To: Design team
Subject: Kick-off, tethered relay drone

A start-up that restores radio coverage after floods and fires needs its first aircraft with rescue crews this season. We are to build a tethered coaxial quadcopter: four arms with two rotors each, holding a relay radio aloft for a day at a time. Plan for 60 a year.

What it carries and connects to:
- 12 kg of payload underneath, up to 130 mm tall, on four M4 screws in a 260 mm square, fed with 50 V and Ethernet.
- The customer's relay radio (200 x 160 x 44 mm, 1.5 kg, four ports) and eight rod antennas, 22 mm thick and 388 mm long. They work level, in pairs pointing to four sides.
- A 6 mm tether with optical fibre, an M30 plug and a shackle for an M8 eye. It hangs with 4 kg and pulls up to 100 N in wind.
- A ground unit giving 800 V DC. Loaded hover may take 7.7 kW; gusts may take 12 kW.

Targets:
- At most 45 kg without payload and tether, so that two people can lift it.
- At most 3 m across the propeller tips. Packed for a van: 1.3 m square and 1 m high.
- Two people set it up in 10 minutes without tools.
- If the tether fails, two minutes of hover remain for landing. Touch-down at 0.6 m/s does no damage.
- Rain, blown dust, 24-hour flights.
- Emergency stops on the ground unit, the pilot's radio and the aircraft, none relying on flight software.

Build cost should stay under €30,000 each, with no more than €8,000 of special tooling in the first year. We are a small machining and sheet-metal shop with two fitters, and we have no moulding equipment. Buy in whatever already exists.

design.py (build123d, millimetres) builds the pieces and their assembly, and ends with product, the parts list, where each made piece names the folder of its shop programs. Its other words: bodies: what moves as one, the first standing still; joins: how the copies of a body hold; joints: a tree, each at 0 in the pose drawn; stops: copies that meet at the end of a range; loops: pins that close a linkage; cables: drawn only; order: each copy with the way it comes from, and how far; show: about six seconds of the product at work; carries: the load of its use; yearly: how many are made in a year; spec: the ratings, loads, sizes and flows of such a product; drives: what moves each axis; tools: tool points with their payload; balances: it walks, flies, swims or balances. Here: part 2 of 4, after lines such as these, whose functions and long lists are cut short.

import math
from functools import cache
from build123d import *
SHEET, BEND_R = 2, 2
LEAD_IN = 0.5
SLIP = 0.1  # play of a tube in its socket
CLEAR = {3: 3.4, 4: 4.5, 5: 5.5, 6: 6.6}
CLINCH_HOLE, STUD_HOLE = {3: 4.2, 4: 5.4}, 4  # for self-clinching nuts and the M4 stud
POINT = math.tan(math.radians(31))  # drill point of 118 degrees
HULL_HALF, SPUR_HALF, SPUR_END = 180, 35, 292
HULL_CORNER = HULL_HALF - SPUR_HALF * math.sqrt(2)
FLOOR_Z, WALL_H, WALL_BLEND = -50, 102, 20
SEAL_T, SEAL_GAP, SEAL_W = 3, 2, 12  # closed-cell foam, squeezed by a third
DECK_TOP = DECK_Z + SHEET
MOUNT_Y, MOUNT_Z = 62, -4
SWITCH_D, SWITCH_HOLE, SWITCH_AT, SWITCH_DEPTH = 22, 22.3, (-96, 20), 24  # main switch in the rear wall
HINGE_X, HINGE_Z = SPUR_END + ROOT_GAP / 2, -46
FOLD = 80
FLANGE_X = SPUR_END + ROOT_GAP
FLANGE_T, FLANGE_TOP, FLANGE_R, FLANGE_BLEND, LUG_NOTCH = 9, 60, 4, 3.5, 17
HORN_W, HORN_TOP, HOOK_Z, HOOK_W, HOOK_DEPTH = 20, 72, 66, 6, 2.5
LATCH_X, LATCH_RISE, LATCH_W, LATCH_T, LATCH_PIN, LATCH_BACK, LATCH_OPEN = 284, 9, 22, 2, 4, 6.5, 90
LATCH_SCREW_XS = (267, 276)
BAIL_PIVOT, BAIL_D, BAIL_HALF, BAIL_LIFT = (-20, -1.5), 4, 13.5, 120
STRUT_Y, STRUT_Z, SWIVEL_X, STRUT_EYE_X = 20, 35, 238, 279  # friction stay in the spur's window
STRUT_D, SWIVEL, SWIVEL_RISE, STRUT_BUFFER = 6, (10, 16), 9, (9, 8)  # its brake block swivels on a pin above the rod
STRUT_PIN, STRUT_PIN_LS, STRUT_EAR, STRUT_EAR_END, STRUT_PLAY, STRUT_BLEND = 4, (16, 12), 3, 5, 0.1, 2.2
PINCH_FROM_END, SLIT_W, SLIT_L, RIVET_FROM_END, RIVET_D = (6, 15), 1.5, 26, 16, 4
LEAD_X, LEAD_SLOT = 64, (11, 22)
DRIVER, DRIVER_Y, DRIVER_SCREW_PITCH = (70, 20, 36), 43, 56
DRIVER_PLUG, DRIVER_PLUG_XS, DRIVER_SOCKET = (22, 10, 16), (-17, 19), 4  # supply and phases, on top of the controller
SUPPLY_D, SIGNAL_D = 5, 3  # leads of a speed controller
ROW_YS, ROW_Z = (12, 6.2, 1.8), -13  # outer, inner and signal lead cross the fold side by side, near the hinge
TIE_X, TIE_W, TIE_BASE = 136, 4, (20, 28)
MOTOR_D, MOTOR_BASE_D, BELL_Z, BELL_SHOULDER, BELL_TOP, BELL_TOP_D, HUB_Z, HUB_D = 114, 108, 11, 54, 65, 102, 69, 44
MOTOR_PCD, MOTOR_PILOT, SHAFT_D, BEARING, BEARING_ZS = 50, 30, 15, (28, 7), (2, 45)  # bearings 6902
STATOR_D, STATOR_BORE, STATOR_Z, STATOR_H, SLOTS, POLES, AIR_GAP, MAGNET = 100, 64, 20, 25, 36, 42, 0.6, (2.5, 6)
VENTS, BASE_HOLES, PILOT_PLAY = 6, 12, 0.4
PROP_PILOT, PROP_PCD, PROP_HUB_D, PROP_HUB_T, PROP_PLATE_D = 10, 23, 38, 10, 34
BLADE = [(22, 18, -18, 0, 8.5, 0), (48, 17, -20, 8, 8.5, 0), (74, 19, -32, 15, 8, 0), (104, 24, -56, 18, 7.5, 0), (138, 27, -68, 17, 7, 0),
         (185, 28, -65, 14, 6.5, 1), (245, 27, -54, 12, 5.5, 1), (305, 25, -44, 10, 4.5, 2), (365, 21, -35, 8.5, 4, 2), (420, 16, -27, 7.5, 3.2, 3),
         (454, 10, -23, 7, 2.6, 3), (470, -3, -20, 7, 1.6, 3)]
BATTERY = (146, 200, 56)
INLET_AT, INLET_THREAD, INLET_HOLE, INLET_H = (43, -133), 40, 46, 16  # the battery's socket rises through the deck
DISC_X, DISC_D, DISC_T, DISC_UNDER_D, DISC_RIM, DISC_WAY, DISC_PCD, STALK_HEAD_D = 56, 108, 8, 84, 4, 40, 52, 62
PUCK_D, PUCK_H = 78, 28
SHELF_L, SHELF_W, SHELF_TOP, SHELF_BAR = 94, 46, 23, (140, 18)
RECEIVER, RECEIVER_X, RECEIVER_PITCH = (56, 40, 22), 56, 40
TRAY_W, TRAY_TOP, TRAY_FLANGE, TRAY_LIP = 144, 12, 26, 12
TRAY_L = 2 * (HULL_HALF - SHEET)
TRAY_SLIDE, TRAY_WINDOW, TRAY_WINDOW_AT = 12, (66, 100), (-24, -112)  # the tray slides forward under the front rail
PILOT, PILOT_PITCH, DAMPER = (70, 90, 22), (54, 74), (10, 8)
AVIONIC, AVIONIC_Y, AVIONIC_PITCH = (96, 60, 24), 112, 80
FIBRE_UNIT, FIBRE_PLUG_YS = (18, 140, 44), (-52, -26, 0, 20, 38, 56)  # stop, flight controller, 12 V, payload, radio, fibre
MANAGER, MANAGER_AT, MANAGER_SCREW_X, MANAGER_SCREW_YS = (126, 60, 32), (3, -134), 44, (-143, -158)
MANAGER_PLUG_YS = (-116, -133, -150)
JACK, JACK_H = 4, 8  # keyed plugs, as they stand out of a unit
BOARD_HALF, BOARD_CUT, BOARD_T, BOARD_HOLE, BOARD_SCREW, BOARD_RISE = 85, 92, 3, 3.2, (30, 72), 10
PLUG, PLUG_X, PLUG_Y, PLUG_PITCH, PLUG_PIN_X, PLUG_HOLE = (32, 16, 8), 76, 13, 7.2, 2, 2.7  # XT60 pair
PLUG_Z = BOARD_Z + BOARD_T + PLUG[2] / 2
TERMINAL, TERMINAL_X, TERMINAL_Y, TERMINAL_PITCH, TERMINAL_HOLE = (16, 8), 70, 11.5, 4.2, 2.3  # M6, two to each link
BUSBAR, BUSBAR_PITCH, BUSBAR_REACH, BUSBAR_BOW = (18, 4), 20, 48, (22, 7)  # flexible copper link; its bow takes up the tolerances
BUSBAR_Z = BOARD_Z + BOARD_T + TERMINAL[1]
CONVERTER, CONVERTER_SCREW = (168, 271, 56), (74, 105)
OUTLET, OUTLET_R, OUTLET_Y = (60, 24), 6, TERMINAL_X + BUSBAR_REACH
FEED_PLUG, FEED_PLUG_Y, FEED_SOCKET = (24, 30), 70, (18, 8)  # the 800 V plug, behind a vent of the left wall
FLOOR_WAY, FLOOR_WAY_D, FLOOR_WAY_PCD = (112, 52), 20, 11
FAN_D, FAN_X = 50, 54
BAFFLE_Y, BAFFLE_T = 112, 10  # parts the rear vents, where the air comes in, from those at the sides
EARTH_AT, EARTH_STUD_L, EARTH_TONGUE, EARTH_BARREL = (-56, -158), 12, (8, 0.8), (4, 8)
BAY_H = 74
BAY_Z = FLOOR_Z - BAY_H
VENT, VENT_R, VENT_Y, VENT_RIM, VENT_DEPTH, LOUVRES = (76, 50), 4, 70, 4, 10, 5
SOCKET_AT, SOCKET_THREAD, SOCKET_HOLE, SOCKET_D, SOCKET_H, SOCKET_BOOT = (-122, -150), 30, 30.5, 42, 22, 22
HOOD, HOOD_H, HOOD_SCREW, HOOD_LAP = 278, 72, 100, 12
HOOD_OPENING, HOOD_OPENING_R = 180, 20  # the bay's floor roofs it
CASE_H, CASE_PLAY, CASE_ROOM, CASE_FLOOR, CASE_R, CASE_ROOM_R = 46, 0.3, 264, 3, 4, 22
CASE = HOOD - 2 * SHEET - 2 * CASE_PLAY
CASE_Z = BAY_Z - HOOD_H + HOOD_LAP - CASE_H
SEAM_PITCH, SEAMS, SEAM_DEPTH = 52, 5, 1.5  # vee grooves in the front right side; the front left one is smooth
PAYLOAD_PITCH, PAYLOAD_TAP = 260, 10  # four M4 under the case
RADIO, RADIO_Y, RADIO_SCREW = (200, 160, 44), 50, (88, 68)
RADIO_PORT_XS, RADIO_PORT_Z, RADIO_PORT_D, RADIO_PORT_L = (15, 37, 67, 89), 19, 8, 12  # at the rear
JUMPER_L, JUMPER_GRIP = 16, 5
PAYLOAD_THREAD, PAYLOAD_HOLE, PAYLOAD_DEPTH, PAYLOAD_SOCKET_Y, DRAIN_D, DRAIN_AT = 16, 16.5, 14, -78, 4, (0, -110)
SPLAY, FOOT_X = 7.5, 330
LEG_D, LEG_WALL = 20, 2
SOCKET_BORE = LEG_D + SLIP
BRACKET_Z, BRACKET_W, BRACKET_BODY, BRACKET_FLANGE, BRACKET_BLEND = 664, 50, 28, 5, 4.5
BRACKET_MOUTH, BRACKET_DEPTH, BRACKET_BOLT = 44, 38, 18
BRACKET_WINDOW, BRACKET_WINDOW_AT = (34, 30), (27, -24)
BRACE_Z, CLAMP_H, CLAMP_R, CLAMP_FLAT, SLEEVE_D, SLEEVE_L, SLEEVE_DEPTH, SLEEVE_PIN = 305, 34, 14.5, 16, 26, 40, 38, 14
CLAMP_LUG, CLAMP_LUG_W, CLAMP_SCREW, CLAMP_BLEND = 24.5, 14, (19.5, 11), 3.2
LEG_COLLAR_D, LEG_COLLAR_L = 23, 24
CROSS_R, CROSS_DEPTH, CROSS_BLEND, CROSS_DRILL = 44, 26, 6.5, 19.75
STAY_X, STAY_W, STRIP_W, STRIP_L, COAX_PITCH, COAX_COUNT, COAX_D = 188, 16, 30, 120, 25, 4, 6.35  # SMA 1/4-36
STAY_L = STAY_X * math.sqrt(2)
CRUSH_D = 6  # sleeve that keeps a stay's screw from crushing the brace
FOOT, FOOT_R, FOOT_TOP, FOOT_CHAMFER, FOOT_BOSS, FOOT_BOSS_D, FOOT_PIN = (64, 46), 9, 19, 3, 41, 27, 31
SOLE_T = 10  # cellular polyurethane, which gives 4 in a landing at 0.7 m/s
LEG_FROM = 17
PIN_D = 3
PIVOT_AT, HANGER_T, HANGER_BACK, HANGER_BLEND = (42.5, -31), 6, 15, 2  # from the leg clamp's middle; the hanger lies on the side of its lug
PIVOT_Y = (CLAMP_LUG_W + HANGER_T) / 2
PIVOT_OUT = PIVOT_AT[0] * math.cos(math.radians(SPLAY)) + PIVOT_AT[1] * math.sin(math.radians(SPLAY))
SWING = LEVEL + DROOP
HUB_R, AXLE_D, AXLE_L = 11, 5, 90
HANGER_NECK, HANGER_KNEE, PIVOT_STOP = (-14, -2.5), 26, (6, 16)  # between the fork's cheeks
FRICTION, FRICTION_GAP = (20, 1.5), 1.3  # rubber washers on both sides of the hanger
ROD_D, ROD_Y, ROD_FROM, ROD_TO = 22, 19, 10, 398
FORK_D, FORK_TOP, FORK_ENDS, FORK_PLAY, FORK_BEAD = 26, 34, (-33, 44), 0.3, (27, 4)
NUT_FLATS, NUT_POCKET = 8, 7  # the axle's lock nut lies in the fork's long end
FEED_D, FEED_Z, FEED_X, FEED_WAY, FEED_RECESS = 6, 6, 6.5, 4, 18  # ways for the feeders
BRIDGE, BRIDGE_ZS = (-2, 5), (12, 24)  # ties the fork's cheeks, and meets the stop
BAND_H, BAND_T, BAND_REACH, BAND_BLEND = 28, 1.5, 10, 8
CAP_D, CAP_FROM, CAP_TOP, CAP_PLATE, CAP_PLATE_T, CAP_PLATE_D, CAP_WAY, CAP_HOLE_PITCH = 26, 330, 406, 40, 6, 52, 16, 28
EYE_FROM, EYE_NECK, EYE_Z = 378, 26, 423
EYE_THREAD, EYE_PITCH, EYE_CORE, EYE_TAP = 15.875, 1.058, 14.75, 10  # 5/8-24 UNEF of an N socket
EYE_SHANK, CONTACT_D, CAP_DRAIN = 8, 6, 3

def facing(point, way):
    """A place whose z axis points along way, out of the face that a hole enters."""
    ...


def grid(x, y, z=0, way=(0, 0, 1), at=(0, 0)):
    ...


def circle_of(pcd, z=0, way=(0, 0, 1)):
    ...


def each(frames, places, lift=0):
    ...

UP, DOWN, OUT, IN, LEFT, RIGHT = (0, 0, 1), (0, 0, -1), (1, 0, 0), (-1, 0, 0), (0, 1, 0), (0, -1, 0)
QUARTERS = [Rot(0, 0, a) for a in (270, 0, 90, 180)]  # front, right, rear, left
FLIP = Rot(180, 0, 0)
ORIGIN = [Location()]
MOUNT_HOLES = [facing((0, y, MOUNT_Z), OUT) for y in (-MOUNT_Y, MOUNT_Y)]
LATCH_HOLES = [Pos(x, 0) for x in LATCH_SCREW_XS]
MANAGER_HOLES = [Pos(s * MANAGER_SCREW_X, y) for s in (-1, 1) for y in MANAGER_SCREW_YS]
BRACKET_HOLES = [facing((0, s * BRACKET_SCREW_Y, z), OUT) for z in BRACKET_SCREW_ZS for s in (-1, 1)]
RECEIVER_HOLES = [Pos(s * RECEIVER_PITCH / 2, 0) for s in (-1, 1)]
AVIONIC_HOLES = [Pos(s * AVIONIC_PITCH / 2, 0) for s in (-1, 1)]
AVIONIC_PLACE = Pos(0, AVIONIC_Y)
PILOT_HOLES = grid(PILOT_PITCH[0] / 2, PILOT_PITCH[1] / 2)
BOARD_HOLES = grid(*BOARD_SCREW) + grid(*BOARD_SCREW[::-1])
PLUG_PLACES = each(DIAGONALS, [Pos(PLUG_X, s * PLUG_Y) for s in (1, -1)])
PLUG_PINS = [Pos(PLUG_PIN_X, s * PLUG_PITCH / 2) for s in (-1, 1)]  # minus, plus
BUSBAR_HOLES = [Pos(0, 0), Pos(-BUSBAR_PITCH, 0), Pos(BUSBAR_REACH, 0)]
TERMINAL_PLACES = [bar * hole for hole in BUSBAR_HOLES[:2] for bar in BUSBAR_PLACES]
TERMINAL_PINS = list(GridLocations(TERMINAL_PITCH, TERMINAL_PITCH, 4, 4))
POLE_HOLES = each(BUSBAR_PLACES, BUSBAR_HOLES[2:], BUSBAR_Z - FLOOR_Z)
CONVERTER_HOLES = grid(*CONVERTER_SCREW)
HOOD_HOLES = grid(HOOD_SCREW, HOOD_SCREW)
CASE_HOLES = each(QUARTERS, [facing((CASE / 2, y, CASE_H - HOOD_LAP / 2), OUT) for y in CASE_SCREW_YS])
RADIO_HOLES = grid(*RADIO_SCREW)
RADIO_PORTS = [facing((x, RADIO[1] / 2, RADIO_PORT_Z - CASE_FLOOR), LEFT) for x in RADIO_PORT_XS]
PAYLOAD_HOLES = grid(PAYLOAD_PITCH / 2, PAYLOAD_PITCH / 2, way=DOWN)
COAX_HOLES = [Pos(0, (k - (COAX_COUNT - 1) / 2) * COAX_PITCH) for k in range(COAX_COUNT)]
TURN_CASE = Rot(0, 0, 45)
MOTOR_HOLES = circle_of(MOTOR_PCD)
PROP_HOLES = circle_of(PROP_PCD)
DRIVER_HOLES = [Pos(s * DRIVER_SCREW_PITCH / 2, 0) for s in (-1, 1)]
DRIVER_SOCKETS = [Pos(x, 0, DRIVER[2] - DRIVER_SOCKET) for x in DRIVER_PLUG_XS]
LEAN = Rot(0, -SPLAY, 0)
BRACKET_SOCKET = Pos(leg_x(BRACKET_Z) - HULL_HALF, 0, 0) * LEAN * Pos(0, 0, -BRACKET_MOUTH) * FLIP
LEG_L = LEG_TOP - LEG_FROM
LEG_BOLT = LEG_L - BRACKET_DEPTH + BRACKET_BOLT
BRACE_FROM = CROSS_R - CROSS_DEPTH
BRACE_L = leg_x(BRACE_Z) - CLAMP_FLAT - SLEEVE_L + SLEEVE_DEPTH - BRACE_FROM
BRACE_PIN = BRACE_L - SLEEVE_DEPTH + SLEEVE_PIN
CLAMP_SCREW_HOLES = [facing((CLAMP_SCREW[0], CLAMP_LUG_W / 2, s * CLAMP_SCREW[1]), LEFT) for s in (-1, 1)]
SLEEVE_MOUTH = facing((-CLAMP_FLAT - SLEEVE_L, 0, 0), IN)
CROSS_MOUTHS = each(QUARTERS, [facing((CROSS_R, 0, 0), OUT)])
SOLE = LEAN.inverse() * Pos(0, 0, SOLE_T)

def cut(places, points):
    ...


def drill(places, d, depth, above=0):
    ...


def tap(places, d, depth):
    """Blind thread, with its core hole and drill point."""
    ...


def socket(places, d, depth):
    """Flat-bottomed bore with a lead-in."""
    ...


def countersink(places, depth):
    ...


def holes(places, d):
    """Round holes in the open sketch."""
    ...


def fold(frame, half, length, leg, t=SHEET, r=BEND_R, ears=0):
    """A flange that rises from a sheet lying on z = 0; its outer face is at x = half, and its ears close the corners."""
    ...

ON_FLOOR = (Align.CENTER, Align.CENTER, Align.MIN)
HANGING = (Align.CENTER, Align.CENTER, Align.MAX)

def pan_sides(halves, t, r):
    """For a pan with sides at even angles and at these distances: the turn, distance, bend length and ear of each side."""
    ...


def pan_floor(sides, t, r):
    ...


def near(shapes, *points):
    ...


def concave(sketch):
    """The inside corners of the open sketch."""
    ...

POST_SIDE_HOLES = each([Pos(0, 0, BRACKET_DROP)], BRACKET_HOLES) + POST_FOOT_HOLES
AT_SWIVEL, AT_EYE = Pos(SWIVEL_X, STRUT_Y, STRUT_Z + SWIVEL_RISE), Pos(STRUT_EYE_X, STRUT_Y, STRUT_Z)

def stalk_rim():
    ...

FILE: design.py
def make_ground_disc():
    with BuildPart() as disc:
        with BuildSketch(Plane.XZ):
            Polygon((DISC_WAY / 2, 0), (DISC_UNDER_D / 2, 0), (DISC_D / 2, DISC_T - DISC_RIM),
                    (DISC_D / 2, DISC_T), (DISC_WAY / 2, DISC_T), align=None)
        revolve(axis=Axis.Z)
        drill(circle_of(DISC_PCD, DISC_T), CLEAR[3], DISC_T)
    return disc.part


def make_antenna_gasket():
    """Seals the stalk's cable way between the stalk's rim and the antenna."""
    with BuildPart() as gasket:
        extrude(stalk_rim(), SEAL_T)
    return gasket.part


def make_receiver_shelf():
    turn_in = SHEET + BEND_R
    with BuildPart() as shelf:
        with BuildSketch(Plane.YZ):
            with Locations((0, MOUNT_Z)):
                Rectangle(*SHELF_BAR)
        extrude(amount=SHEET)
        fold(Pos(0, 0, SHELF_TOP) * Rot(0, 180, 0), 0, SHELF_W, SHELF_TOP - MOUNT_Z)
        with Locations((turn_in, 0, SHELF_TOP)):
            Box(SHELF_L - turn_in, SHELF_W, SHEET, align=(Align.MIN, Align.CENTER, Align.MAX))
        drill(each([Pos(SHEET, 0)], MOUNT_HOLES), CLEAR[4], SHEET)
        drill(each([Pos(RECEIVER_X, 0, SHELF_TOP)], RECEIVER_HOLES), CLEAR[3], SHEET)
    return shelf.part


# ================================================================ inside
TRAY_SIDES = pan_sides([TRAY_W / 2, TRAY_L / 2] * 2, SHEET, BEND_R)
TRAY_NUT_HOLES = each(QUARTERS[::2], each([Pos(TRAY_L / 2, 0, -TRAY_TOP)], MOUNT_HOLES))
TRAY_UNIT_HOLES = PILOT_HOLES + each([AVIONIC_PLACE], AVIONIC_HOLES)


def tray_openings():
    """A slot round the battery's socket, and a window over the battery's links."""
    with BuildSketch() as openings:
        with Locations((INLET_AT[0], INLET_AT[1] - TRAY_SLIDE / 2)):
            SlotCenterToCenter(TRAY_SLIDE, INLET_THREAD + 2, rotation=90)
        with Locations(TRAY_WINDOW_AT):
            RectangleRounded(*TRAY_WINDOW, 10)
    return openings.sketch


def make_avionics_tray():
    over = Rot(0, 180, 0)
    with BuildPart() as tray:
        extrude(over * pan_floor(TRAY_SIDES, SHEET, BEND_R), SHEET, dir=DOWN)
        for (turn, half, length, ears), leg in zip(TRAY_SIDES, (TRAY_LIP, TRAY_FLANGE) * 2):
            fold(over * turn, half, length, leg, ears=ears)
        extrude(tray_openings(), SHEET, dir=DOWN, mode=Mode.SUBTRACT)
        drill(TRAY_UNIT_HOLES, CLEAR[3], SHEET)
        drill(TRAY_NUT_HOLES, CLINCH_HOLE[4], SHEET)
    return tray.part


def board_outline():
    with BuildSketch() as outline:
        Rectangle(2 * BOARD_HALF, 2 * BOARD_HALF)
        Rectangle(2 * BOARD_CUT, 2 * BOARD_CUT, rotation=45, mode=Mode.INTERSECT)
    return outline.sketch


def make_power_board():
    with BuildPart() as board:
        with BuildSketch():
            add(board_outline())
            holes(BOARD_HOLES, BOARD_HOLE)
            holes(each(PLUG_PLACES, PLUG_PINS), PLUG_HOLE)
            holes(each(TERMINAL_PLACES, TERMINAL_PINS), TERMINAL_HOLE)
        extrude(amount=BOARD_T)
    return board.part


# ================================================================ bay and radio case
BAY_SIDES = pan_sides([HULL_HALF, (HULL_HALF + HULL_CORNER) / math.sqrt(2)] * 4, SHEET, BEND_R)
HOOD_SIDES = pan_sides([HOOD / 2] * 4, SHEET, BEND_R)
BAY_POST_HOLES = each([Pos(HULL_HALF, 0, BAY_H)], POST_SIDE_HOLES)
VENT_PLACES = each(QUARTERS[1:], [Plane.YZ.offset(HULL_HALF).location * Pos(s * VENT_Y, BAY_H / 2) for s in (-1, 1)])
HOOD_WAY = TURN_CASE.inverse() * Pos(*FLOOR_WAY)


def make_bay():
    """The reliefs at its eight corners drain it, clear of the hood."""
    with BuildPart() as bay:
        with BuildSketch():
            add(pan_floor(BAY_SIDES, SHEET, BEND_R))
            holes([Pos(*SOCKET_AT)], SOCKET_HOLE)
            holes([Pos(*FLOOR_WAY)], FLOOR_WAY_D)
            holes(each([TURN_CASE], HOOD_HOLES), CLINCH_HOLE[4])
            holes([Pos(*EARTH_AT)], STUD_HOLE)
        extrude(amount=SHEET)
        for turn, half, length, ears in BAY_SIDES:
            fold(turn, half, length, BAY_H, ears=ears)
        drill(each(QUARTERS, BAY_POST_HOLES), CLEAR[4], SHEET)
        with BuildSketch(*[Plane(place) for place in VENT_PLACES]):
            RectangleRounded(*VENT, VENT_R)
        extrude(amount=-SHEET, mode=Mode.SUBTRACT)
    return bay.part


def make_air_baffle():
    with BuildPart() as baffle:
        with BuildSketch() as outline:
            Rectangle(2 * (HULL_HALF - SHEET), BAY_H - SHEET, align=(Align.CENTER, Align.MAX))
            fillet(outline.vertices().group_by(Axis.Y)[0], BEND_R)
            Rectangle(CONVERTER[0], CONVERTER[2], align=(Align.CENTER, Align.MAX), mode=Mode.SUBTRACT)
        extrude(amount=BAFFLE_T)
    return baffle.part


def hood_roof():
    with BuildSketch() as roof:
        add(pan_floor(HOOD_SIDES, SHEET, BEND_R))
        RectangleRounded(HOOD_OPENING, HOOD_OPENING, HOOD_OPENING_R, mode=Mode.SUBTRACT)
    return roof.sketch


def make_radio_hood():
    """Its corner seams and reliefs, and its joint with the bay, are filled with polyurethane sealant."""
    over = Rot(0, 180, 0)
    with BuildPart() as hood:
        extrude(over * hood_roof(), SHEET, dir=DOWN)
        for turn, half, length, ears in HOOD_SIDES:
            fold(over * turn, half, length, HOOD_H, ears=ears)
        drill(HOOD_HOLES, CLEAR[4], SHEET)
        drill([HOOD_WAY], FLOOR_WAY_D, SHEET)
        drill(each([Pos(0, 0, CASE_Z - BAY_Z)], CASE_HOLES), CLEAR[3], 0, 2 * SHEET)
    return hood.part


def case_outline():
    with BuildSketch() as outline:
        RectangleRounded(CASE, CASE, CASE_R)
    return outline.sketch


def case_room():
    with BuildSketch(Plane.XY.offset(CASE_H)) as room:
        RectangleRounded(CASE_ROOM, CASE_ROOM, CASE_ROOM_R)
    return room.sketch


CASE_WALL, SEAM_TOP = (CASE - CASE_ROOM) / 2, CASE_H - HOOD_LAP
SEAM_XS = [(k - (SEAMS - 1) / 2) * SEAM_PITCH for k in range(SEAMS)]
RADIO_SEATS = [Pos(0, RADIO_Y) * hole * FLIP for hole in RADIO_HOLES]
CASE_PORTS = [facing((x, CASE / 2, RADIO_PORT_Z), LEFT) for x in RADIO_PORT_XS]
PAYLOAD_PORT = facing((CASE / 2, PAYLOAD_SOCKET_Y, RADIO_PORT_Z), OUT)


def make_radio_case():
    """Nothing stands proud of its underside, which takes the payload."""
    with BuildPart() as case:
        extrude(case_outline(), CASE_H, dir=UP)
        extrude(case_room(), CASE_H - CASE_FLOOR, dir=DOWN, mode=Mode.SUBTRACT)
        with BuildSketch():
            with Locations(*[(x, -CASE / 2) for x in SEAM_XS]):
                RegularPolygon(SEAM_DEPTH, 4)
        extrude(amount=SEAM_TOP, mode=Mode.SUBTRACT)
        cut([facing((x, -CASE / 2, SEAM_TOP), RIGHT) for x in SEAM_XS], [(0, 0), (SEAM_DEPTH, 0), (0, -SEAM_DEPTH)])
        drill(CASE_HOLES, 3, CASE_WALL + 1)
        countersink(RADIO_SEATS, CASE_FLOOR)
        drill(CASE_PORTS, RADIO_PORT_D, CASE_WALL)
        drill([PAYLOAD_PORT], PAYLOAD_HOLE, CASE_WALL)
        drill([Pos(*DRAIN_AT)], DRAIN_D, 0, CASE_FLOOR)
        tap(PAYLOAD_HOLES, 4, PAYLOAD_TAP)
    return case.part


# ================================================================ landing gear
def bracket_profile(flanges=False):
    """Side of the leg bracket; or only its top and back flanges, which stand out beside the body."""
    slope, mouth = math.tan(math.radians(SPLAY)), (BRACKET_SOCKET * Pos(BRACKET_BODY / 2, 0)).position
    with BuildSketch() as profile:
        Polygon((0, 0), (0, mouth.Z - mouth.X * slope), (mouth.X, mouth.Z), (mouth.X + mouth.Z * slope, 0), align=None)
        if flanges:
            with Locations((BRACKET_FLANGE, -BRACKET_FLANGE)):
                RectangleRounded(4 * BRACKET_W, 4 * BRACKET_W, BRACKET_BLEND, align=(Align.MIN, Align.MAX), mode=Mode.SUBTRACT)
    return Plane.XZ * profile.sketch


def bracket_window():
    with BuildSketch(Plane.XZ) as window:
        with Locations(BRACKET_WINDOW_AT):
            RectangleRounded(*BRACKET_WINDOW, 6)
    return window.sketch


BRACKET_BOLT_HOLE = BRACKET_SOCKET * facing((0, BRACKET_BODY / 2, -BRACKET_BOLT), LEFT)


def make_leg_bracket():
    with BuildPart() as bracket:
        extrude(bracket_profile(), BRACKET_BODY / 2, both=True)
        extrude(bracket_profile(True), BRACKET_W / 2, both=True)
        extrude(bracket_window(), BRACKET_W, both=True, mode=Mode.SUBTRACT)
        socket([BRACKET_SOCKET], SOCKET_BORE, BRACKET_DEPTH)
        drill([BRACKET_BOLT_HOLE], CLEAR[4], BRACKET_BODY)
        drill(BRACKET_HOLES, CLEAR[4], 0, BRACKET_FLANGE)
    return bracket.part


LEG_BOLT_HOLE = facing((0, -LEG_D / 2, LEG_BOLT), RIGHT)
LEG_PIN_HOLE = facing((LEG_D / 2, 0, FOOT_PIN - LEG_FROM), OUT)


def make_leg():
    with BuildPart() as leg:
        with BuildSketch():
            Circle(LEG_D / 2)
            Circle(LEG_D / 2 - LEG_WALL, mode=Mode.SUBTRACT)
        extrude(amount=LEG_L)
        drill([LEG_BOLT_HOLE], CLEAR[4], LEG_D)
        drill([LEG_PIN_HOLE], PIN_D, LEG_D)
    return leg.part


def make_leg_collar():
    """Bonded on the leg; the brace's clamp stops against it."""
    with BuildPart() as collar:
        with BuildSketch():
            Circle(LEG_COLLAR_D / 2)
            Circle(LEG_D / 2 + SLIP, mode=Mode.SUBTRACT)
        extrude(amount=LEG_COLLAR_L)
    return collar.part


BRACE_STAY_HOLE = facing((STAY_X - BRACE_FROM, 0, LEG_D / 2), UP)
BRACE_PIN_HOLE = facing((BRACE_PIN, -LEG_D / 2, 0), RIGHT)


def make_brace():
    with BuildPart() as brace:
        with BuildSketch(Plane.YZ):
            Circle(LEG_D / 2)
            Circle(LEG_D / 2 - LEG_WALL, mode=Mode.SUBTRACT)
        extrude(amount=BRACE_L)
        drill([BRACE_STAY_HOLE], CRUSH_D + SLIP, LEG_D)
        drill([BRACE_PIN_HOLE], PIN_D, LEG_D)
    return brace.part


def clamp_outline(tail=CLAMP_FLAT):
    with BuildSketch() as outline:
        Circle(CLAMP_R)
        Rectangle(tail, 2 * CLAMP_R, align=(Align.MAX, Align.CENTER))
        Rectangle(CLAMP_LUG, CLAMP_LUG_W, align=(Align.MIN, Align.CENTER))
        fillet(concave(outline), CLAMP_BLEND)
        fillet(outline.vertices().group_by(Axis.X)[-1], 2)
    return outline.sketch


SLEEVE_PIN_HOLE = facing((SLEEVE_MOUTH.position.X + SLEEVE_PIN, -SLEEVE_D / 2, 0), RIGHT)


def make_leg_clamp():
    with BuildPart() as clamp:
        extrude(clamp_outline(), CLAMP_H / 2, both=True)
        with Locations(SLEEVE_MOUTH):
            Cylinder(SLEEVE_D / 2, SLEEVE_L, align=HANGING)
        socket([SLEEVE_MOUTH], SOCKET_BORE, SLEEVE_DEPTH)
        drill([LEAN], SOCKET_BORE, CLAMP_H, CLAMP_H)
        Box(2 * CLAMP_LUG, SLIT_W, CLAMP_H, align=(Align.MIN, Align.CENTER, Align.CENTER), mode=Mode.SUBTRACT)
        drill(CLAMP_SCREW_HOLES, CLEAR[4], CLAMP_LUG_W / 2)
        drill(CLAMP_SCREW_HOLES, 4, CLAMP_LUG_W)
        drill([SLEEVE_PIN_HOLE], PIN_D, SLEEVE_D)
    return clamp.part


def cross_outline():
    with BuildSketch() as outline:
        with PolarLocations(0, 2, 0, 180):
            RectangleRounded(2 * CROSS_R, SLEEVE_D, 2)
        fillet(concave(outline), CROSS_BLEND)
    return outline.sketch


def make_brace_cross():
    with BuildPart() as cross:
        extrude(cross_outline(), SLEEVE_D / 2, both=True)
        r, deep = CROSS_DRILL / 2, CROSS_DEPTH + LEAD_IN
        socket(CROSS_MOUTHS, SOCKET_BORE, CROSS_DEPTH)
        cut(CROSS_MOUTHS, [(0, 0), (r, 0), (r, -deep), (0, -deep - r * POINT)])
        drill([Pos(0, 0, SLEEVE_D / 2)], 8, SLEEVE_D)  # tether eye
    return cross.part


STAY_HOLES = [Pos(0, s * STAY_L / 2) for s in (-1, 1)]


def make_stay():
    with BuildPart() as stay:
        with BuildSketch():
            SlotCenterToCenter(STAY_L, STAY_W, rotation=90)
            holes(STAY_HOLES, CLEAR[4])
        extrude(amount=SHEET)
    return stay.part


def make_connector_strip():
    with BuildPart() as strip:
        with BuildSketch():
            SlotCenterToCenter(STAY_L, STAY_W, rotation=90)
            RectangleRounded(STRIP_W, STRIP_L, 4)
            holes(STAY_HOLES, CLEAR[4])
            holes(COAX_HOLES, 6.5)
        extrude(amount=SHEET)
    return strip.part


def foot_outline(inset=0):
    with BuildSketch() as outline:
        RectangleRounded(FOOT[0] - 2 * inset, FOOT[1] - 2 * inset, FOOT_R - inset)
    return outline.sketch


FOOT_PIN_HOLE = facing((FOOT_BOSS_D / 2, 0, FOOT_PIN), OUT)


def make_foot():
    with BuildPart() as foot:
        extrude(Pos(0, 0, FOOT_TOP) * foot_outline(), -2 * FOOT_TOP)
        chamfer(foot.edges().group_by(Axis.Z)[-1], FOOT_CHAMFER)
        split(bisect_by=Plane(SOLE), keep=Keep.TOP)
        with Locations((0, 0, FOOT_TOP)):
            Cylinder(FOOT_BOSS_D / 2, FOOT_BOSS - FOOT_TOP, align=ON_FLOOR)
        socket([Pos(0, 0, FOOT_BOSS)], SOCKET_BORE, FOOT_BOSS - LEG_FROM)
        drill([FOOT_PIN_HOLE], PIN_D, FOOT_BOSS_D)
    return foot.part


def make_sole():
    with BuildPart() as sole:
        extrude(foot_outline(2), SOLE_T)
    return sole.part


# ================================================================ antenna rods
HANGER_PIVOT = Pos(*PIVOT_AT) * Rot(0, 0, SPLAY)  # in the hanger's flat, whose x and y are the clamp's x and z
HANGER_HOLES = [Pos(CLAMP_SCREW[0], s * CLAMP_SCREW[1]) for s in (-1, 1)]


def make_pivot_hanger():
    """Held on the lug by the leg clamp's two pinch screws. Its neck runs down between the rods, so the leg below stays bare."""
    at = lambda x, y: tuple((HANGER_PIVOT * Pos(x, y)).position)[:2]
    inner, outer = HANGER_NECK
    heel = at(inner, (-CLAMP_H / 2 - at(inner, 0)[1]) / math.cos(math.radians(SPLAY)))
    corners = [(CLAMP_LUG, CLAMP_H / 2), (HANGER_BACK, CLAMP_H / 2), (HANGER_BACK, -CLAMP_H / 2), heel, at(outer, HANGER_KNEE)]
    with BuildPart() as hanger:
        with BuildSketch() as outline:
            Polygon(*corners[:-1], at(1 - HUB_R, 0), at(outer, 0), corners[-1], align=None)
            fillet(near(outline.vertices(), *corners), HANGER_BLEND)
            with Locations(HANGER_PIVOT):
                Circle(HUB_R)
            with Locations(HANGER_PIVOT * Rot(0, 0, -SWING) * Pos(BRIDGE[1], 0)):  # the fork's bridge meets this stop
                Rectangle(*PIVOT_STOP, align=Align.MIN)
            holes(HANGER_HOLES, CLEAR[4])
            holes([HANGER_PIVOT], AXLE_D + SLIP)
        extrude(amount=HANGER_T)
    return hanger.part


ROD_PLACES = [Pos(0, s * ROD_Y) for s in (-1, 1)]
AXLE_OUT = AXLE_L - (FORK_ENDS[1] - FORK_ENDS[0]) + NUT_POCKET  # screwed out so far, the axle has left its nut
KNOB_SEAT, NUT_SEAT = facing((0, FORK_ENDS[0], 0), RIGHT), facing((0, FORK_ENDS[1] - NUT_POCKET, 0), LEFT)


def make_rod_fork():
    """Two tees on a light bridge, which gives when the wing screw draws them onto the hanger. Nylon keeps the rods' feet insulated."""
    with BuildPart() as fork:
        with Locations(*ROD_PLACES):
            Cylinder(FORK_D / 2, FORK_TOP, align=ON_FLOOR)
        with Locations(*each([Pos(0, 0, FORK_TOP)], ROD_PLACES)):
            Cylinder(FORK_BEAD[0] / 2, FORK_BEAD[1], align=HANGING)
        with Locations(KNOB_SEAT):
            Cylinder(HUB_R, FORK_ENDS[1] - FORK_ENDS[0], align=HANGING)
        Box(2 * FORK_D, HANGER_T + 2 * FRICTION_GAP, 2 * FORK_TOP, mode=Mode.SUBTRACT)
        with Locations((BRIDGE[0], 0, BRIDGE_ZS[0])):
            Box(BRIDGE[1] - BRIDGE[0], 2 * ROD_Y, BRIDGE_ZS[1] - BRIDGE_ZS[0], align=(Align.MIN, Align.CENTER, Align.MIN))
        socket(each([Pos(0, 0, FORK_TOP)], ROD_PLACES), ROD_D + 2 * SLIP, FORK_TOP - ROD_FROM)
        drill([KNOB_SEAT], AXLE_D + FORK_PLAY, FORK_ENDS[1] - FORK_ENDS[0])
        with BuildSketch(Plane(NUT_SEAT)):
            RegularPolygon(NUT_FLATS / 2 + SLIP, 6, major_radius=False)
        extrude(amount=NUT_POCKET, mode=Mode.SUBTRACT)
        drill(each([Pos(FEED_X, 0, ROD_FROM)], ROD_PLACES), FEED_WAY, FORK_D)
        drill(each([Pos(0, 0, ROD_FROM)], ROD_PLACES), FEED_RECESS, ROD_FROM - FEED_Z)
    return fork.part


def band_outline(grow):
    """The loop round both rods, which runs out straight on both sides of the leg."""
    leg, half = (-PIVOT_OUT, -PIVOT_Y), ROD_D / 2 + grow
    with BuildSketch() as loop:
        Polygon(leg, (0, -ROD_Y), (0, ROD_Y), align=None)
        offset(amount=half)
        with Locations(leg):
            Rectangle(LEG_D, 2 * half, align=(Align.MAX, Align.CENTER))
        fillet(concave(loop), BAND_BLEND - grow)
    return loop.sketch


def make_rod_band():
    """Ties the pair of rods. When they are stowed its web lies on the leg, between its two fingers."""
    with BuildPart() as band:
        with BuildSketch():
            add(band_outline(SLIP + BAND_T))
            add(band_outline(SLIP), mode=Mode.SUBTRACT)
            with Locations((LEG_D / 2 - PIVOT_OUT, 0)):
                Rectangle(BAND_T, 4 * ROD_Y, align=(Align.MIN, Align.CENTER))
            add(band_outline(SLIP + BAND_T), mode=Mode.INTERSECT)
            with Locations((-PIVOT_OUT - BAND_REACH, 0)):
                Rectangle(LEG_D, 4 * ROD_Y, align=(Align.MAX, Align.CENTER), mode=Mode.SUBTRACT)
        extrude(amount=BAND_H / 2, both=True)
    return band.part

CAP_L, CAP_DEPTH = CAP_TOP - CAP_FROM, ROD_TO - CAP_FROM
CAP_HOLES = grid(CAP_HOLE_PITCH / 2, CAP_HOLE_PITCH / 2, CAP_L)
CAP_DRAIN_HOLE = facing((-CAP_D / 2, 0, CAP_DEPTH), IN)


def cap_plate():
    with BuildSketch() as plate:
        Rectangle(CAP_PLATE, CAP_PLATE)
        Circle(CAP_PLATE_D / 2, mode=Mode.INTERSECT)
    return plate.sketch


def make_flange_cap():
    """Guards the rod's plain tip, above its radiator."""
    with BuildPart() as cap:
        Cylinder(CAP_D / 2, CAP_L, align=ON_FLOOR)
        extrude(Pos(0, 0, CAP_L) * cap_plate(), -CAP_PLATE_T)
        socket([FLIP], ROD_D + SLIP, CAP_DEPTH)
        drill([FLIP], CAP_WAY, CAP_L)
        drill(CAP_HOLES, CLEAR[3], CAP_PLATE_T)
        drill([CAP_DRAIN_HOLE], CAP_DRAIN, CAP_D / 2)
    return cap.part


EYE_RISE = EYE_Z - EYE_FROM


def eye_outline(start=EYE_NECK):
    with BuildSketch(Plane.YZ) as outline:
        with Locations((0, EYE_RISE)):
            Circle(CAP_D / 2 + 1)
            Rectangle(CAP_D + 2, EYE_RISE - start, align=(Align.CENTER, Align.MAX))
    return outline.sketch


EYE_HOLE = facing((CAP_D / 2 + 1, 0, EYE_RISE), OUT)


def make_eye_cap():
    """Bored through: the rod's lead is plugged on from behind once the N socket is screwed in."""
    with BuildPart() as cap:
        extrude(eye_outline(), CAP_D / 2 + 1, both=True)
        Cylinder(CAP_D / 2, EYE_NECK, align=ON_FLOOR)
        socket([FLIP], ROD_D + SLIP, ROD_TO - EYE_FROM)
        drill([FLIP], FEED_D, EYE_RISE)
        drill([EYE_HOLE], EYE_CORE, CAP_D + 2)
        drill([EYE_HOLE], EYE_THREAD, EYE_TAP)
    return cap.part


# ================================================================ bought: propellers and motors
def blade_section(row, side, hand):
    """Cambered section of one blade. side: which blade; hand: 1 turns anticlockwise seen from above."""
    radius, nose, tail, pitch, thick, rise = row
    lead, slope = -side * hand, math.tan(math.radians(pitch))
    foil = min(max((radius - BLADE[0][0]) / 60, 0), 1)
    skins = []
    for skin in (1, -1):
        points = []
        for k in range(9):
            u = (1 - math.cos(math.pi * k / 8)) / 2
            x = nose + u * (tail - nose)
            half = thick * math.sqrt(u * (1 - u)) * (1 + foil * (0.45 - 1.1 * u))
            camber = foil * 0.12 * (nose - tail) * u * (1 - u)
            points.append(Vector(lead * x * math.cos(math.radians(pitch)), side * radius,
                                 rise + x * slope * math.cos(math.radians(pitch)) + camber + skin * half))
        skins.append(Edge.make_spline(points[::lead * skin], parameters=list(range(9))))
    return Wire(skins)


def propeller(hand):
    sections = [blade_section(row, -1, hand) for row in BLADE[::-1]] + [blade_section(row, 1, hand) for row in BLADE]
    with BuildPart() as blades:
        add(Solid.make_loft(sections))
        Cylinder(PROP_HUB_D / 2, PROP_HUB_T)
        drill(ORIGIN, PROP_PILOT + SLIP, PROP_HUB_T, PROP_HUB_T)
        drill(PROP_HOLES, 4.2, PROP_HUB_T, PROP_HUB_T)
    return blades.part


def make_propeller_ccw():
    return propeller(1)


def make_propeller_cw():
    return propeller(-1)


MOTOR_TAP, PROP_TAP, LEAD_BOOT = 9, 11, (7, 18)


def make_motor_base():
    seat, top = BEARING[0] / 2, BEARING_ZS[1] + BEARING[1]
    with BuildPart() as base:
        with BuildSketch(Plane.XZ):
            Polygon((seat - 2, -2.5), (MOTOR_PILOT / 2, -2.5), (MOTOR_PILOT / 2, 0), (MOTOR_BASE_D / 2, 0),
                    (MOTOR_BASE_D / 2, BELL_Z - 1), (MOTOR_BASE_D / 2 - 3, BELL_Z - 1),
                    (MOTOR_BASE_D / 2 - 3, 3), (STATOR_BORE / 2 + 1, 3), (STATOR_BORE / 2 + 1, STATOR_Z),
                    (STATOR_BORE / 2, STATOR_Z), (STATOR_BORE / 2, STATOR_Z + STATOR_H),
                    (STATOR_BORE / 2 - 2, STATOR_Z + STATOR_H), (STATOR_BORE / 2 - 2, 12), (seat + 3, 12),
                    (seat + 3, top), (seat, top), (seat, BEARING_ZS[1]), (seat - 2, BEARING_ZS[1]),
                    (seat - 2, BEARING_ZS[0] + BEARING[1]), (seat, BEARING_ZS[0] + BEARING[1]),
                    (seat, BEARING_ZS[0]), (seat - 2, BEARING_ZS[0]), align=None)
        revolve(axis=Axis.Z)
        with BuildSketch(Plane.XY.offset(-6)):  # sleeve of the three phase leads
            with Locations((LEAD_X, 0)):
                SlotOverall(LEAD_BOOT[1], LEAD_BOOT[0], rotation=90)
        extrude(amount=14)
        with BuildSketch(Plane.YZ.offset(MOTOR_BASE_D / 2 - 2)):
            with Locations((0, 6)):
                SlotOverall(LEAD_BOOT[1] - 4, 6)
        extrude(amount=LEAD_X - MOTOR_BASE_D / 2 + 2)
        drill(MOTOR_HOLES, 4, 0, MOTOR_TAP)
        drill([Rot(0, 0, (k + 0.5) * 360 / BASE_HOLES) * facing((MOTOR_BASE_D / 2, 0, 6), OUT) for k in range(BASE_HOLES)], 3, 4)
    return base.part


def make_motor_stator():
    with BuildPart() as stator:
        with BuildSketch(Plane.XY.offset(STATOR_Z)):
            Circle(STATOR_BORE / 2 + 6)
            with PolarLocations(STATOR_D / 2 - 7, SLOTS):
                Rectangle(13, 3.4)
            with PolarLocations(STATOR_D / 2 - 1, SLOTS):
                Rectangle(1.6, 6.6)
            Circle(STATOR_BORE / 2, mode=Mode.SUBTRACT)
        extrude(amount=STATOR_H)
    return stator.part


def make_motor_winding():
    inner = STATOR_BORE / 2 + 6.5
    with BuildPart() as winding:
        with BuildSketch(*[Plane(Rot(0, 0, k * 360 / SLOTS) * Plane.YZ.offset(inner).location) for k in range(SLOTS)]):
            with Locations((0, STATOR_Z + STATOR_H / 2)):
                Rectangle(6.4, STATOR_H + 7)
                Rectangle(3.6, STATOR_H + 0.2, mode=Mode.SUBTRACT)
        extrude(amount=9.4)
        with BuildSketch(Plane.XY.offset(STATOR_Z - 5)):
            Circle(inner + 2)
            Circle(inner - 1, mode=Mode.SUBTRACT)
        extrude(amount=2.5)
    return winding.part


def make_motor_bearing():
    with BuildPart() as bearing:
        with BuildSketch(Plane.XZ):
            with Locations((SHAFT_D / 2, 0)):
                Rectangle((BEARING[0] - SHAFT_D) / 2, BEARING[1], align=Align.MIN)
            with Locations(*[((BEARING[0] + SHAFT_D) / 4, z) for z in (0, BEARING[1])]):
                Rectangle(2.6, 0.8, mode=Mode.SUBTRACT)
        revolve(axis=Axis.Z)
    return bearing.part


def make_motor_magnets():
    face = STATOR_D / 2 + AIR_GAP
    with BuildPart() as ring:
        with BuildSketch(Plane.XY.offset(STATOR_Z)):
            Circle(MOTOR_D / 2 - 2)
            Circle(face + MAGNET[0] - 0.2, mode=Mode.SUBTRACT)
            with PolarLocations(face + MAGNET[0] / 2, POLES):
                Rectangle(*MAGNET)
        extrude(amount=STATOR_H)
    return ring.part


def make_motor_bell():
    r, neck = MOTOR_D / 2, BEARING_ZS[1] + BEARING[1] + 2
    with BuildPart() as bell:
        with BuildSketch(Plane.XZ) as section:
            Polygon((r - 2, BELL_Z), (r, BELL_Z), (r, BELL_SHOULDER), (BELL_TOP_D / 2, BELL_TOP),
                    (HUB_D / 2, BELL_TOP + 1), (HUB_D / 2, HUB_Z), (PROP_PILOT / 2, HUB_Z),
                    (PROP_PILOT / 2, HUB_Z + 8), (0, HUB_Z + 8), (0, HUB_Z - 3), (SHAFT_D / 2, HUB_Z - 3),
                    (SHAFT_D / 2, neck), (HUB_D / 2, neck), (HUB_D / 2, BELL_TOP - 3),
                    (BELL_TOP_D / 2 - 1, BELL_TOP - 3), (r - 2, BELL_SHOULDER - 1), align=None)
            fillet(near(section.vertices(), (r, BELL_SHOULDER), (BELL_TOP_D / 2, BELL_TOP)), 4)
        revolve(axis=Axis.Z)
        with BuildSketch(*[Plane(Rot(0, 0, k * 360 / VENTS) * Plane.YZ.offset(BELL_TOP_D / 2 - 7).location) for k in range(VENTS)]):
            with Locations((0, BELL_SHOULDER + 3)):
                SlotOverall(40, 4)
        extrude(amount=18, mode=Mode.SUBTRACT)
        drill(each([Pos(0, 0, HUB_Z)], PROP_HOLES), 4, PROP_TAP)
    return bell.part


def make_motor_shaft():
    r, top = SHAFT_D / 2, BEARING_ZS[1] + BEARING[1]
    with BuildPart() as shaft:  # with its end screw and washer
        with BuildSketch(Plane.XZ):
            Polygon((0, -3), (4, -3), (4, 0), (r + 1.8, 0), (r + 1.8, BEARING_ZS[0] - 0.1),
                    (r - 0.02, BEARING_ZS[0] - 0.1), (r - 0.02, top + 0.1), (r + 1.8, top + 0.1),
                    (r + 1.8, top + 2), (r, top + 2), (r, HUB_Z - 3), (0, HUB_Z - 3), align=None)
        revolve(axis=Axis.Z)
    return shaft.part


# ================================================================ bought: latch
LATCH_DROP = LATCH_RISE - LATCH_T
BAIL_REACH = Vector(FLANGE_X + FLANGE_T - HOOK_DEPTH + BAIL_D / 2 - LATCH_X - BAIL_PIVOT[0], 0, HOOK_Z - DECK_TOP - LATCH_RISE - BAIL_PIVOT[1])


def make_latch_base():
    with BuildPart() as base:
        with Locations((-8, 0, -LATCH_RISE)):
            Box(30, LATCH_W, LATCH_T, align=ON_FLOOR)
        with BuildSketch(*[Plane.XZ.offset(s * (LATCH_W / 2 - 1.5 * LATCH_T - 0.2)) for s in (-1, 1)]):
            Circle(LATCH_PIN)
            Rectangle(2 * LATCH_PIN, LATCH_DROP, align=(Align.CENTER, Align.MAX))
        extrude(amount=LATCH_T / 2, both=True)
        Cylinder(LATCH_PIN / 2, LATCH_W, rotation=(90, 0, 0))
        drill(each([Pos(-LATCH_X, 0, -LATCH_DROP)], LATCH_HOLES), CLEAR[4], LATCH_T)
    return base.part


def make_latch_lever():
    with BuildPart() as lever:
        with BuildSketch(Plane.XZ):
            Polygon((-54, LATCH_BACK), (-54, 2), (-30, -LATCH_DROP), (-12, -LATCH_DROP), (-8, -5), (4, -5),
                    (LATCH_DROP, 0), (LATCH_DROP, LATCH_BACK), align=None)
            Circle(LATCH_PIN / 2 + 0.05, mode=Mode.SUBTRACT)
            with Locations(BAIL_PIVOT):
                Circle(BAIL_D / 2 + 0.1, mode=Mode.SUBTRACT)
        extrude(amount=LATCH_W / 2, both=True)
        with Locations((0, 0, LATCH_BACK - LATCH_T)):
            Box(120, LATCH_W - 2 * LATCH_T, 20, align=HANGING, mode=Mode.SUBTRACT)
        with BuildSketch():
            with Locations((sum(LATCH_SCREW_XS) / 2 - LATCH_X, 0)):
                SlotOverall(22, 11)
        extrude(amount=10, mode=Mode.SUBTRACT)
    return lever.part


def make_latch_bail():
    eye = LATCH_W / 2 - LATCH_T
    with BuildPart() as bail:
        with BuildLine() as wire:
            FilletPolyline((0, -eye, 0), (0, -BAIL_HALF, 0), BAIL_REACH + (0, -BAIL_HALF, 0),
                           BAIL_REACH + (0, BAIL_HALF, 0), (0, BAIL_HALF, 0), (0, eye, 0), radius=2.5)
        with BuildSketch(Plane(wire.line @ 0, z_dir=wire.line % 0)):
            Circle(BAIL_D / 2)
        sweep()
    return bail.part


# ================================================================ bought: friction stay
STRUT_FOLDED = (AT_SWIVEL.inverse() * Pos(HINGE_X, 0, HINGE_Z) * Rot(0, FOLD, 0) * Pos(-HINGE_X, 0, -HINGE_Z) * AT_EYE).position
STRUT_REACH = math.sqrt(STRUT_FOLDED.length ** 2 - SWIVEL_RISE ** 2)
STRUT_STROKE = STRUT_REACH - (STRUT_EYE_X - SWIVEL_X)


def make_strut_swivel():
    """The brake block, with the lug that it hangs by."""
    with BuildPart() as swivel:
        with BuildSketch(Plane.XZ):
            with Locations((0, -SWIVEL_RISE)):
                Rectangle(SWIVEL[1], SWIVEL[0])
            Rectangle(2 * STRUT_PIN, SWIVEL_RISE, align=(Align.CENTER, Align.MAX))
            Circle(STRUT_PIN)
            Circle((STRUT_PIN + STRUT_PLAY) / 2, mode=Mode.SUBTRACT)
        extrude(amount=SWIVEL[0] / 2, both=True)
        drill([facing((0, 0, -SWIVEL_RISE), OUT)], STRUT_D + STRUT_PLAY / 2, SWIVEL[1], SWIVEL[1])
    return swivel.part


def make_strut_rod():
    """From its eye back to the buffer that meets the swivel."""
    reach = STRUT_REACH + SWIVEL[1] / 2
    with BuildPart() as rod:
        with Locations(facing((0, 0, 0), IN)):
            Cylinder(STRUT_D / 2, reach, align=ON_FLOOR)
        with Locations(facing((-reach, 0, 0), IN)):
            Cylinder(STRUT_BUFFER[0] / 2, STRUT_BUFFER[1], align=ON_FLOOR)
        Cylinder(4.5, STRUT_D, rotation=(90, 0, 0))
        drill([facing((0, 0, 0), LEFT)], STRUT_PIN + STRUT_PLAY, STRUT_D, STRUT_D)
    return rod.part


# ================================================================ bought: electrics
UNIT_TAP, POLE_TAP, SIGNAL_Y, PILOT_PLUG_Y, PLUG_GRIP = 8, 10, 26, 10, 0.04


def cased(size, radius, taps, d, fins=0, plugs=()):
    """A unit in its case, standing on z = 0 and tapped from below. plugs: side, place along it and width of each."""
    with BuildPart() as unit:
        with BuildSketch():
            RectangleRounded(size[0], size[1], radius)
        extrude(amount=size[2])
        if fins:
            with Locations((0, 0, size[2])), GridLocations(0, size[1] / (fins + 1), 1, fins):
                Box(size[0], size[1] / (fins + 1) / 2, 4, align=HANGING, mode=Mode.SUBTRACT)
        else:
            chamfer(unit.edges().group_by(Axis.Z)[-1], min(radius / 2, 2))
        for side, at, width in plugs:
            with Locations(QUARTERS[side] * Pos(size[1 - side % 2] / 2, at, size[2] / 2)):
                Box(2 * JACK, width, JACK_H)
                Box(2 * JACK, 3, JACK_H / 2 + 1, align=ON_FLOOR)
        if taps:
            drill(taps, d, 0, UNIT_TAP)
    return unit.part


def make_speed_controller():
    with BuildPart() as driver:
        add(cased(DRIVER, 2, DRIVER_HOLES, 3, fins=4))
        with Locations(*DRIVER_SOCKETS):
            Box(DRIVER_PLUG[0] + 4, DRIVER[1], DRIVER_SOCKET, align=ON_FLOOR)
            Box(*[size - PLUG_GRIP for size in DRIVER_PLUG], align=ON_FLOOR, mode=Mode.SUBTRACT)
    return driver.part


def make_driver_plug():
    """An elbow plug; its leads leave at the side."""
    with BuildPart() as plug:
        Box(*DRIVER_PLUG, align=ON_FLOOR)
        chamfer(plug.edges().group_by(Axis.Z)[-1], 2)
    return plug.part


def make_flight_controller():
    return cased(PILOT, 6, PILOT_HOLES, 3, plugs=[*[(side, s * SIGNAL_Y, 16) for side in (1, 3) for s in (-1, 1)],
                                                  *[(3, k * PILOT_PLUG_Y, 8) for k in (-1, 0, 1)], (0, 0, 12), (1, 0, 10), (2, 0, 12)])


def make_satellite_receiver():
    return cased(AVIONIC, 4, AVIONIC_HOLES, 3, fins=7, plugs=[(0, 0, 12), (1, 0, 12), (3, 0, 48)])


def make_backup_receiver():
    return cased(RECEIVER, 5, RECEIVER_HOLES, 3, plugs=[(3, 0, 12)])


def make_battery():
    return cased(BATTERY, 6, [], 0)


def make_relay_radio():
    with BuildPart() as radio:
        add(cased(RADIO, 6, RADIO_HOLES, 3, fins=11, plugs=[(0, 75, 24)]))
        with Locations(*RADIO_PORTS):
            Cylinder(COAX_D / 2, RADIO_PORT_L, align=ON_FLOOR)
    return radio.part


def make_jumper_plug():
    with BuildPart() as plug:
        with BuildSketch():
            RegularPolygon(4, 6, major_radius=False)
        extrude(amount=7)
        Cylinder(2.5, JUMPER_L, align=ON_FLOOR)
        drill(ORIGIN, COAX_D, 0, JUMPER_GRIP)
    return plug.part


def panel_unit(d, depth, outside):
    """A threaded body behind the panel; outside: its profile in front."""
    with BuildPart() as unit:
        with BuildSketch(Plane.XZ):
            Polygon((0, -depth), (d / 2, -depth), (d / 2, 0), *outside, align=None)
        revolve(axis=Axis.Z)
    return unit.part


def make_payload_socket():
    return panel_unit(PAYLOAD_THREAD, PAYLOAD_DEPTH, [(11, 0), (11, 3), (8, 3), (8, 12), (6, 12), (6, 4), (0, 4)])


def make_main_switch():
    return panel_unit(SWITCH_D, SWITCH_DEPTH, [(15, 0), (15, 5), (9, 5), (9, 11), (15, 11), (15, 16), (11, 20), (0, 21)])


def make_fibre_converter():
    with BuildPart() as unit:
        with Locations((0, 0, MOUNT_Z)):
            Box(*FIBRE_UNIT, align=(Align.MAX, Align.CENTER, Align.CENTER))
        with Locations(*[(-FIBRE_UNIT[0], y, MOUNT_Z) for y in FIBRE_PLUG_YS]):
            Box(2 * JACK, 12, JACK_H)
        drill(MOUNT_HOLES, 4, UNIT_TAP)
    return unit.part


INLET_TOP = DECK_TOP + INLET_H - FLOOR_Z


def make_battery_manager():
    """Stands on the floor, which cools it: its poles lie on a step beside the board, and the battery's socket tops a column."""
    with BuildPart() as manager:
        with BuildSketch(Plane.XY.offset(SHEET)):
            with Locations(MANAGER_AT):
                RectangleRounded(*MANAGER[:2], 6)
        extrude(amount=MANAGER[2])
        with Locations((0, -OUTLET_Y - OUTLET[1] / 2, BUSBAR_Z - FLOOR_Z)):
            Box(2 * TERMINAL_Y + BUSBAR[0] + 3, MANAGER[1], MANAGER[2], align=(Align.CENTER, Align.MIN, Align.MIN), mode=Mode.SUBTRACT)
        with Locations((*INLET_AT, INLET_TOP)):
            Cylinder(INLET_THREAD / 2, INLET_TOP - MANAGER[2], align=HANGING)
        for side, y in [(1, y) for y in MANAGER_PLUG_YS] + [(-1, MANAGER_PLUG_YS[1])]:
            with Locations((MANAGER_AT[0] + side * MANAGER[0] / 2, y, SHEET + MANAGER[2] / 2)):
                Box(2 * JACK, 10, JACK_H)
        drill(POLE_HOLES[:2], 6, POLE_TAP)
        drill(each([Pos(0, 0, SHEET)], MANAGER_HOLES), 4, 0, UNIT_TAP)
    return manager.part


FEED_PLACE = facing((-CONVERTER[0] / 2, FEED_PLUG_Y, -CONVERTER[2] / 2), IN)
ENABLE_PLACE = facing((OUTLET[0] / 2, OUTLET_Y, BOARD_RISE), OUT)


def make_converter():
    width, length, height = CONVERTER
    with BuildPart() as converter:
        Box(width, length, height, align=HANGING)
        with Locations((0, 0, -height)), GridLocations(8, 0, 19, 1):
            Box(5, length - 30, 4, align=ON_FLOOR, mode=Mode.SUBTRACT)
        with BuildSketch(*[Plane.XZ.offset(s * length / 2) for s in (-1, 1)]):
            with Locations(*[(s * FAN_X, -height / 2) for s in (-1, 1)]):
                Circle(FAN_D / 2)
                Circle(FAN_D / 5, mode=Mode.SUBTRACT)
        extrude(amount=10, both=True, mode=Mode.SUBTRACT)
        with BuildSketch():
            with Locations((0, OUTLET_Y)):
                RectangleRounded(*OUTLET, OUTLET_R)
        extrude(amount=BUSBAR_Z - FLOOR_Z)
        drill(POLE_HOLES[2:], 6, POLE_TAP)
        drill([FEED_PLACE], *FEED_SOCKET)
        drill([ENABLE_PLACE], JACK_H, JACK)
        drill(CONVERTER_HOLES, 4, UNIT_TAP)
    return converter.part


def make_converter_plug():
    with BuildPart() as plug:
        Cylinder(FEED_PLUG[0] / 2, FEED_PLUG[1], align=ON_FLOOR)
        chamfer(plug.edges().sort_by(Axis.Z)[-1], 6)
        Cylinder((FEED_SOCKET[0] + PLUG_GRIP) / 2, FEED_SOCKET[1], align=HANGING)
    return plug.part


def make_filter_vent():
    """Snaps into the bay's wall. Its louvres shed rain outward; the filter mat behind them is not drawn"""
    (width, height), wall, barb = VENT, 1.2, 0.6
    with BuildPart() as vent:
        with BuildSketch():
            RectangleRounded(width + 2 * VENT_RIM, height + 2 * VENT_RIM, VENT_R + VENT_RIM)
        extrude(amount=SHEET)
        with BuildSketch():
            RectangleRounded(width - 2 * SLIP, height - 2 * SLIP, VENT_R)
        extrude(amount=-VENT_DEPTH)
        with BuildSketch(Plane.YZ):
            for s in (-1, 1):
                Polygon(*[(s * (height / 2 + y), z) for y, z in ((-1, -SHEET), (barb, -SHEET), (-1, 1 - VENT_DEPTH))][::-s], align=None)
        extrude(amount=width / 4, both=True)
        with BuildSketch():
            RectangleRounded(width - 2 * (SLIP + wall), height - 2 * (SLIP + wall), VENT_R - wall)
        extrude(amount=VENT_DEPTH, both=True, mode=Mode.SUBTRACT)
        with BuildSketch(Plane.YZ):
            with Locations((0, -3)), GridLocations((height - 6) / LOUVRES, 0, LOUVRES, 1):
                Rectangle(12, wall, rotation=-45)
        extrude(amount=width / 2 - wall, both=True)
    return vent.part


def make_arm_plug():
    with BuildPart() as plug:
        Box(*PLUG, align=(Align.MIN, Align.CENTER, Align.MIN))
        chamfer(plug.edges().filter_by(Axis.X).group_by(Axis.Y)[0], 2.5)
        with Locations(*PLUG_PINS):
            Cylinder(PLUG_HOLE / 2 - 0.1, BOARD_T + 1, align=HANGING)
    return plug.part


def make_bus_terminal():
    with BuildPart() as terminal:
        Box(TERMINAL[0], TERMINAL[0], TERMINAL[1], align=ON_FLOOR)
        drill([Pos(0, 0, TERMINAL[1])], 6, TERMINAL[1] - 0.3)
        with Locations(*TERMINAL_PINS):
            Box(1.5, 1.5, BOARD_T + 0.5, align=HANGING)
    return terminal.part


def make_busbar():
    (width, t), (span, rise) = BUSBAR, BUSBAR_BOW
    start, end, foot = -BUSBAR_PITCH - width / 2, BUSBAR_REACH + width / 2, (BUSBAR_REACH - span) / 2
    with BuildPart() as link:
        with BuildSketch(Plane.XZ):
            with BuildLine():
                for z in (0, t):
                    Line((start, z), (foot, z))
                    ThreePointArc((foot, z), (foot + span / 2, z + rise), (foot + span, z))
                    Line((foot + span, z), (end, z))
                for x in (start, end):
                    Line((x, 0), (x, t))
            make_face()
        extrude(amount=width / 2, both=True)
        drill(BUSBAR_HOLES, CLEAR[6], 0, t)
    return link.part


def make_earth_lug():
    """Lies on z = 0, with its barrel along x."""
    (width, t), (barrel_d, barrel_l) = EARTH_TONGUE, EARTH_BARREL
    with BuildPart() as lug:
        with BuildSketch():
            with Locations((width, 0)):
                Rectangle(1.5 * width, width, align=(Align.MAX, Align.CENTER))
            holes(ORIGIN, CLEAR[4])
        extrude(amount=t)
        with Locations(facing((0.8 * width, 0, barrel_d / 2), OUT)):
            Cylinder(barrel_d / 2, barrel_l, align=ON_FLOOR)
    return lug.part


def make_tie_mount():
    """With its tie, drawn round the six leads of an arm."""
    rise, room = PLUG_Z - FLOOR_Z - SHEET, (2 * ROW_YS[0] + SUPPLY_D + 0.4, SUPPLY_D + 0.4)
    with BuildPart() as mount:
        Box(*TIE_BASE, 2, align=ON_FLOOR)
        Box(2 * TIE_W, TIE_BASE[1] / 2, rise - room[1] / 2 - 0.5, align=ON_FLOOR)
        with BuildSketch(Plane.YZ):
            with Locations((0, rise)):
                SlotOverall(room[0] + 2, room[1] + 2)
                SlotOverall(*room, mode=Mode.SUBTRACT)
        extrude(amount=TIE_W / 2, both=True)
    return mount.part


INLET_GRIP, PLUG_TOP, PLUG_NOSE, PLUG_LEAD_ZS = 8, 56, 26, (29, 41, 50)  # minus, plus, and cells and thermistor


def make_battery_plug():
    with BuildPart() as plug:  # coupling ring and elbow
        with Locations((0, 0, INLET_H - INLET_GRIP)):
            Cylinder(INLET_THREAD / 2 + 4, 14, align=ON_FLOOR)
            Cylinder(INLET_THREAD / 2, PLUG_TOP - INLET_H + INLET_GRIP, align=ON_FLOOR)
        with BuildSketch(Plane.YZ):
            with Locations((0, PLUG_TOP - 2)):
                RectangleRounded(15, 32, 5, align=(Align.CENTER, Align.MAX))
        extrude(amount=-PLUG_NOSE)
        drill([Pos(0, 0, INLET_H)], INLET_THREAD, INLET_GRIP)
    return plug.part


def make_damper():
    with BuildPart() as damper:
        Cylinder(DAMPER[0] / 2, DAMPER[1], align=ON_FLOOR)
        Cylinder(1.5, DAMPER[1] + 6, align=ON_FLOOR)
        drill(ORIGIN, 3, 0, 5)
    return damper.part


def make_satellite_antenna():
    with BuildPart() as puck:
        Cylinder(PUCK_D / 2, PUCK_H, align=ON_FLOOR)
        fillet(puck.edges().sort_by(Axis.Z)[-1], 16)
        drill(circle_of(DISC_PCD), 3, 0, UNIT_TAP)
    return puck.part


def make_tether_socket():
    r = SOCKET_THREAD / 2
    with BuildPart() as body:
        with BuildSketch(Plane.XZ):
            Polygon((0, SOCKET_BOOT), (r - 3, SOCKET_BOOT), (r, 16), (r, 0), (r + 3, 0), (r + 3, -10), (SOCKET_D / 2, -10),
                    (SOCKET_D / 2, 2 - SOCKET_H), (SOCKET_D / 2 - 2, -SOCKET_H), (r, -SOCKET_H), (r, -8), (0, -8), align=None)
        revolve(axis=Axis.Z)
        with Locations((0, 0, -8)), PolarLocations(7, 3):
            Cylinder(1.5, 10, align=HANGING)
    return body.part


def make_tether_eye():
    with BuildPart() as eye:  # DIN 580 M8
        Cylinder(4, 13, align=ON_FLOOR)
        Cylinder(10, 6, align=HANGING)
        with Locations((0, 0, -19)):
            Torus(14, 4, rotation=(0, 90, 0))
    return eye.part


def make_antenna_rod():
    with BuildPart() as rod:
        Cylinder(ROD_D / 2, ROD_TO - ROD_FROM, align=ON_FLOOR)
    return rod.part
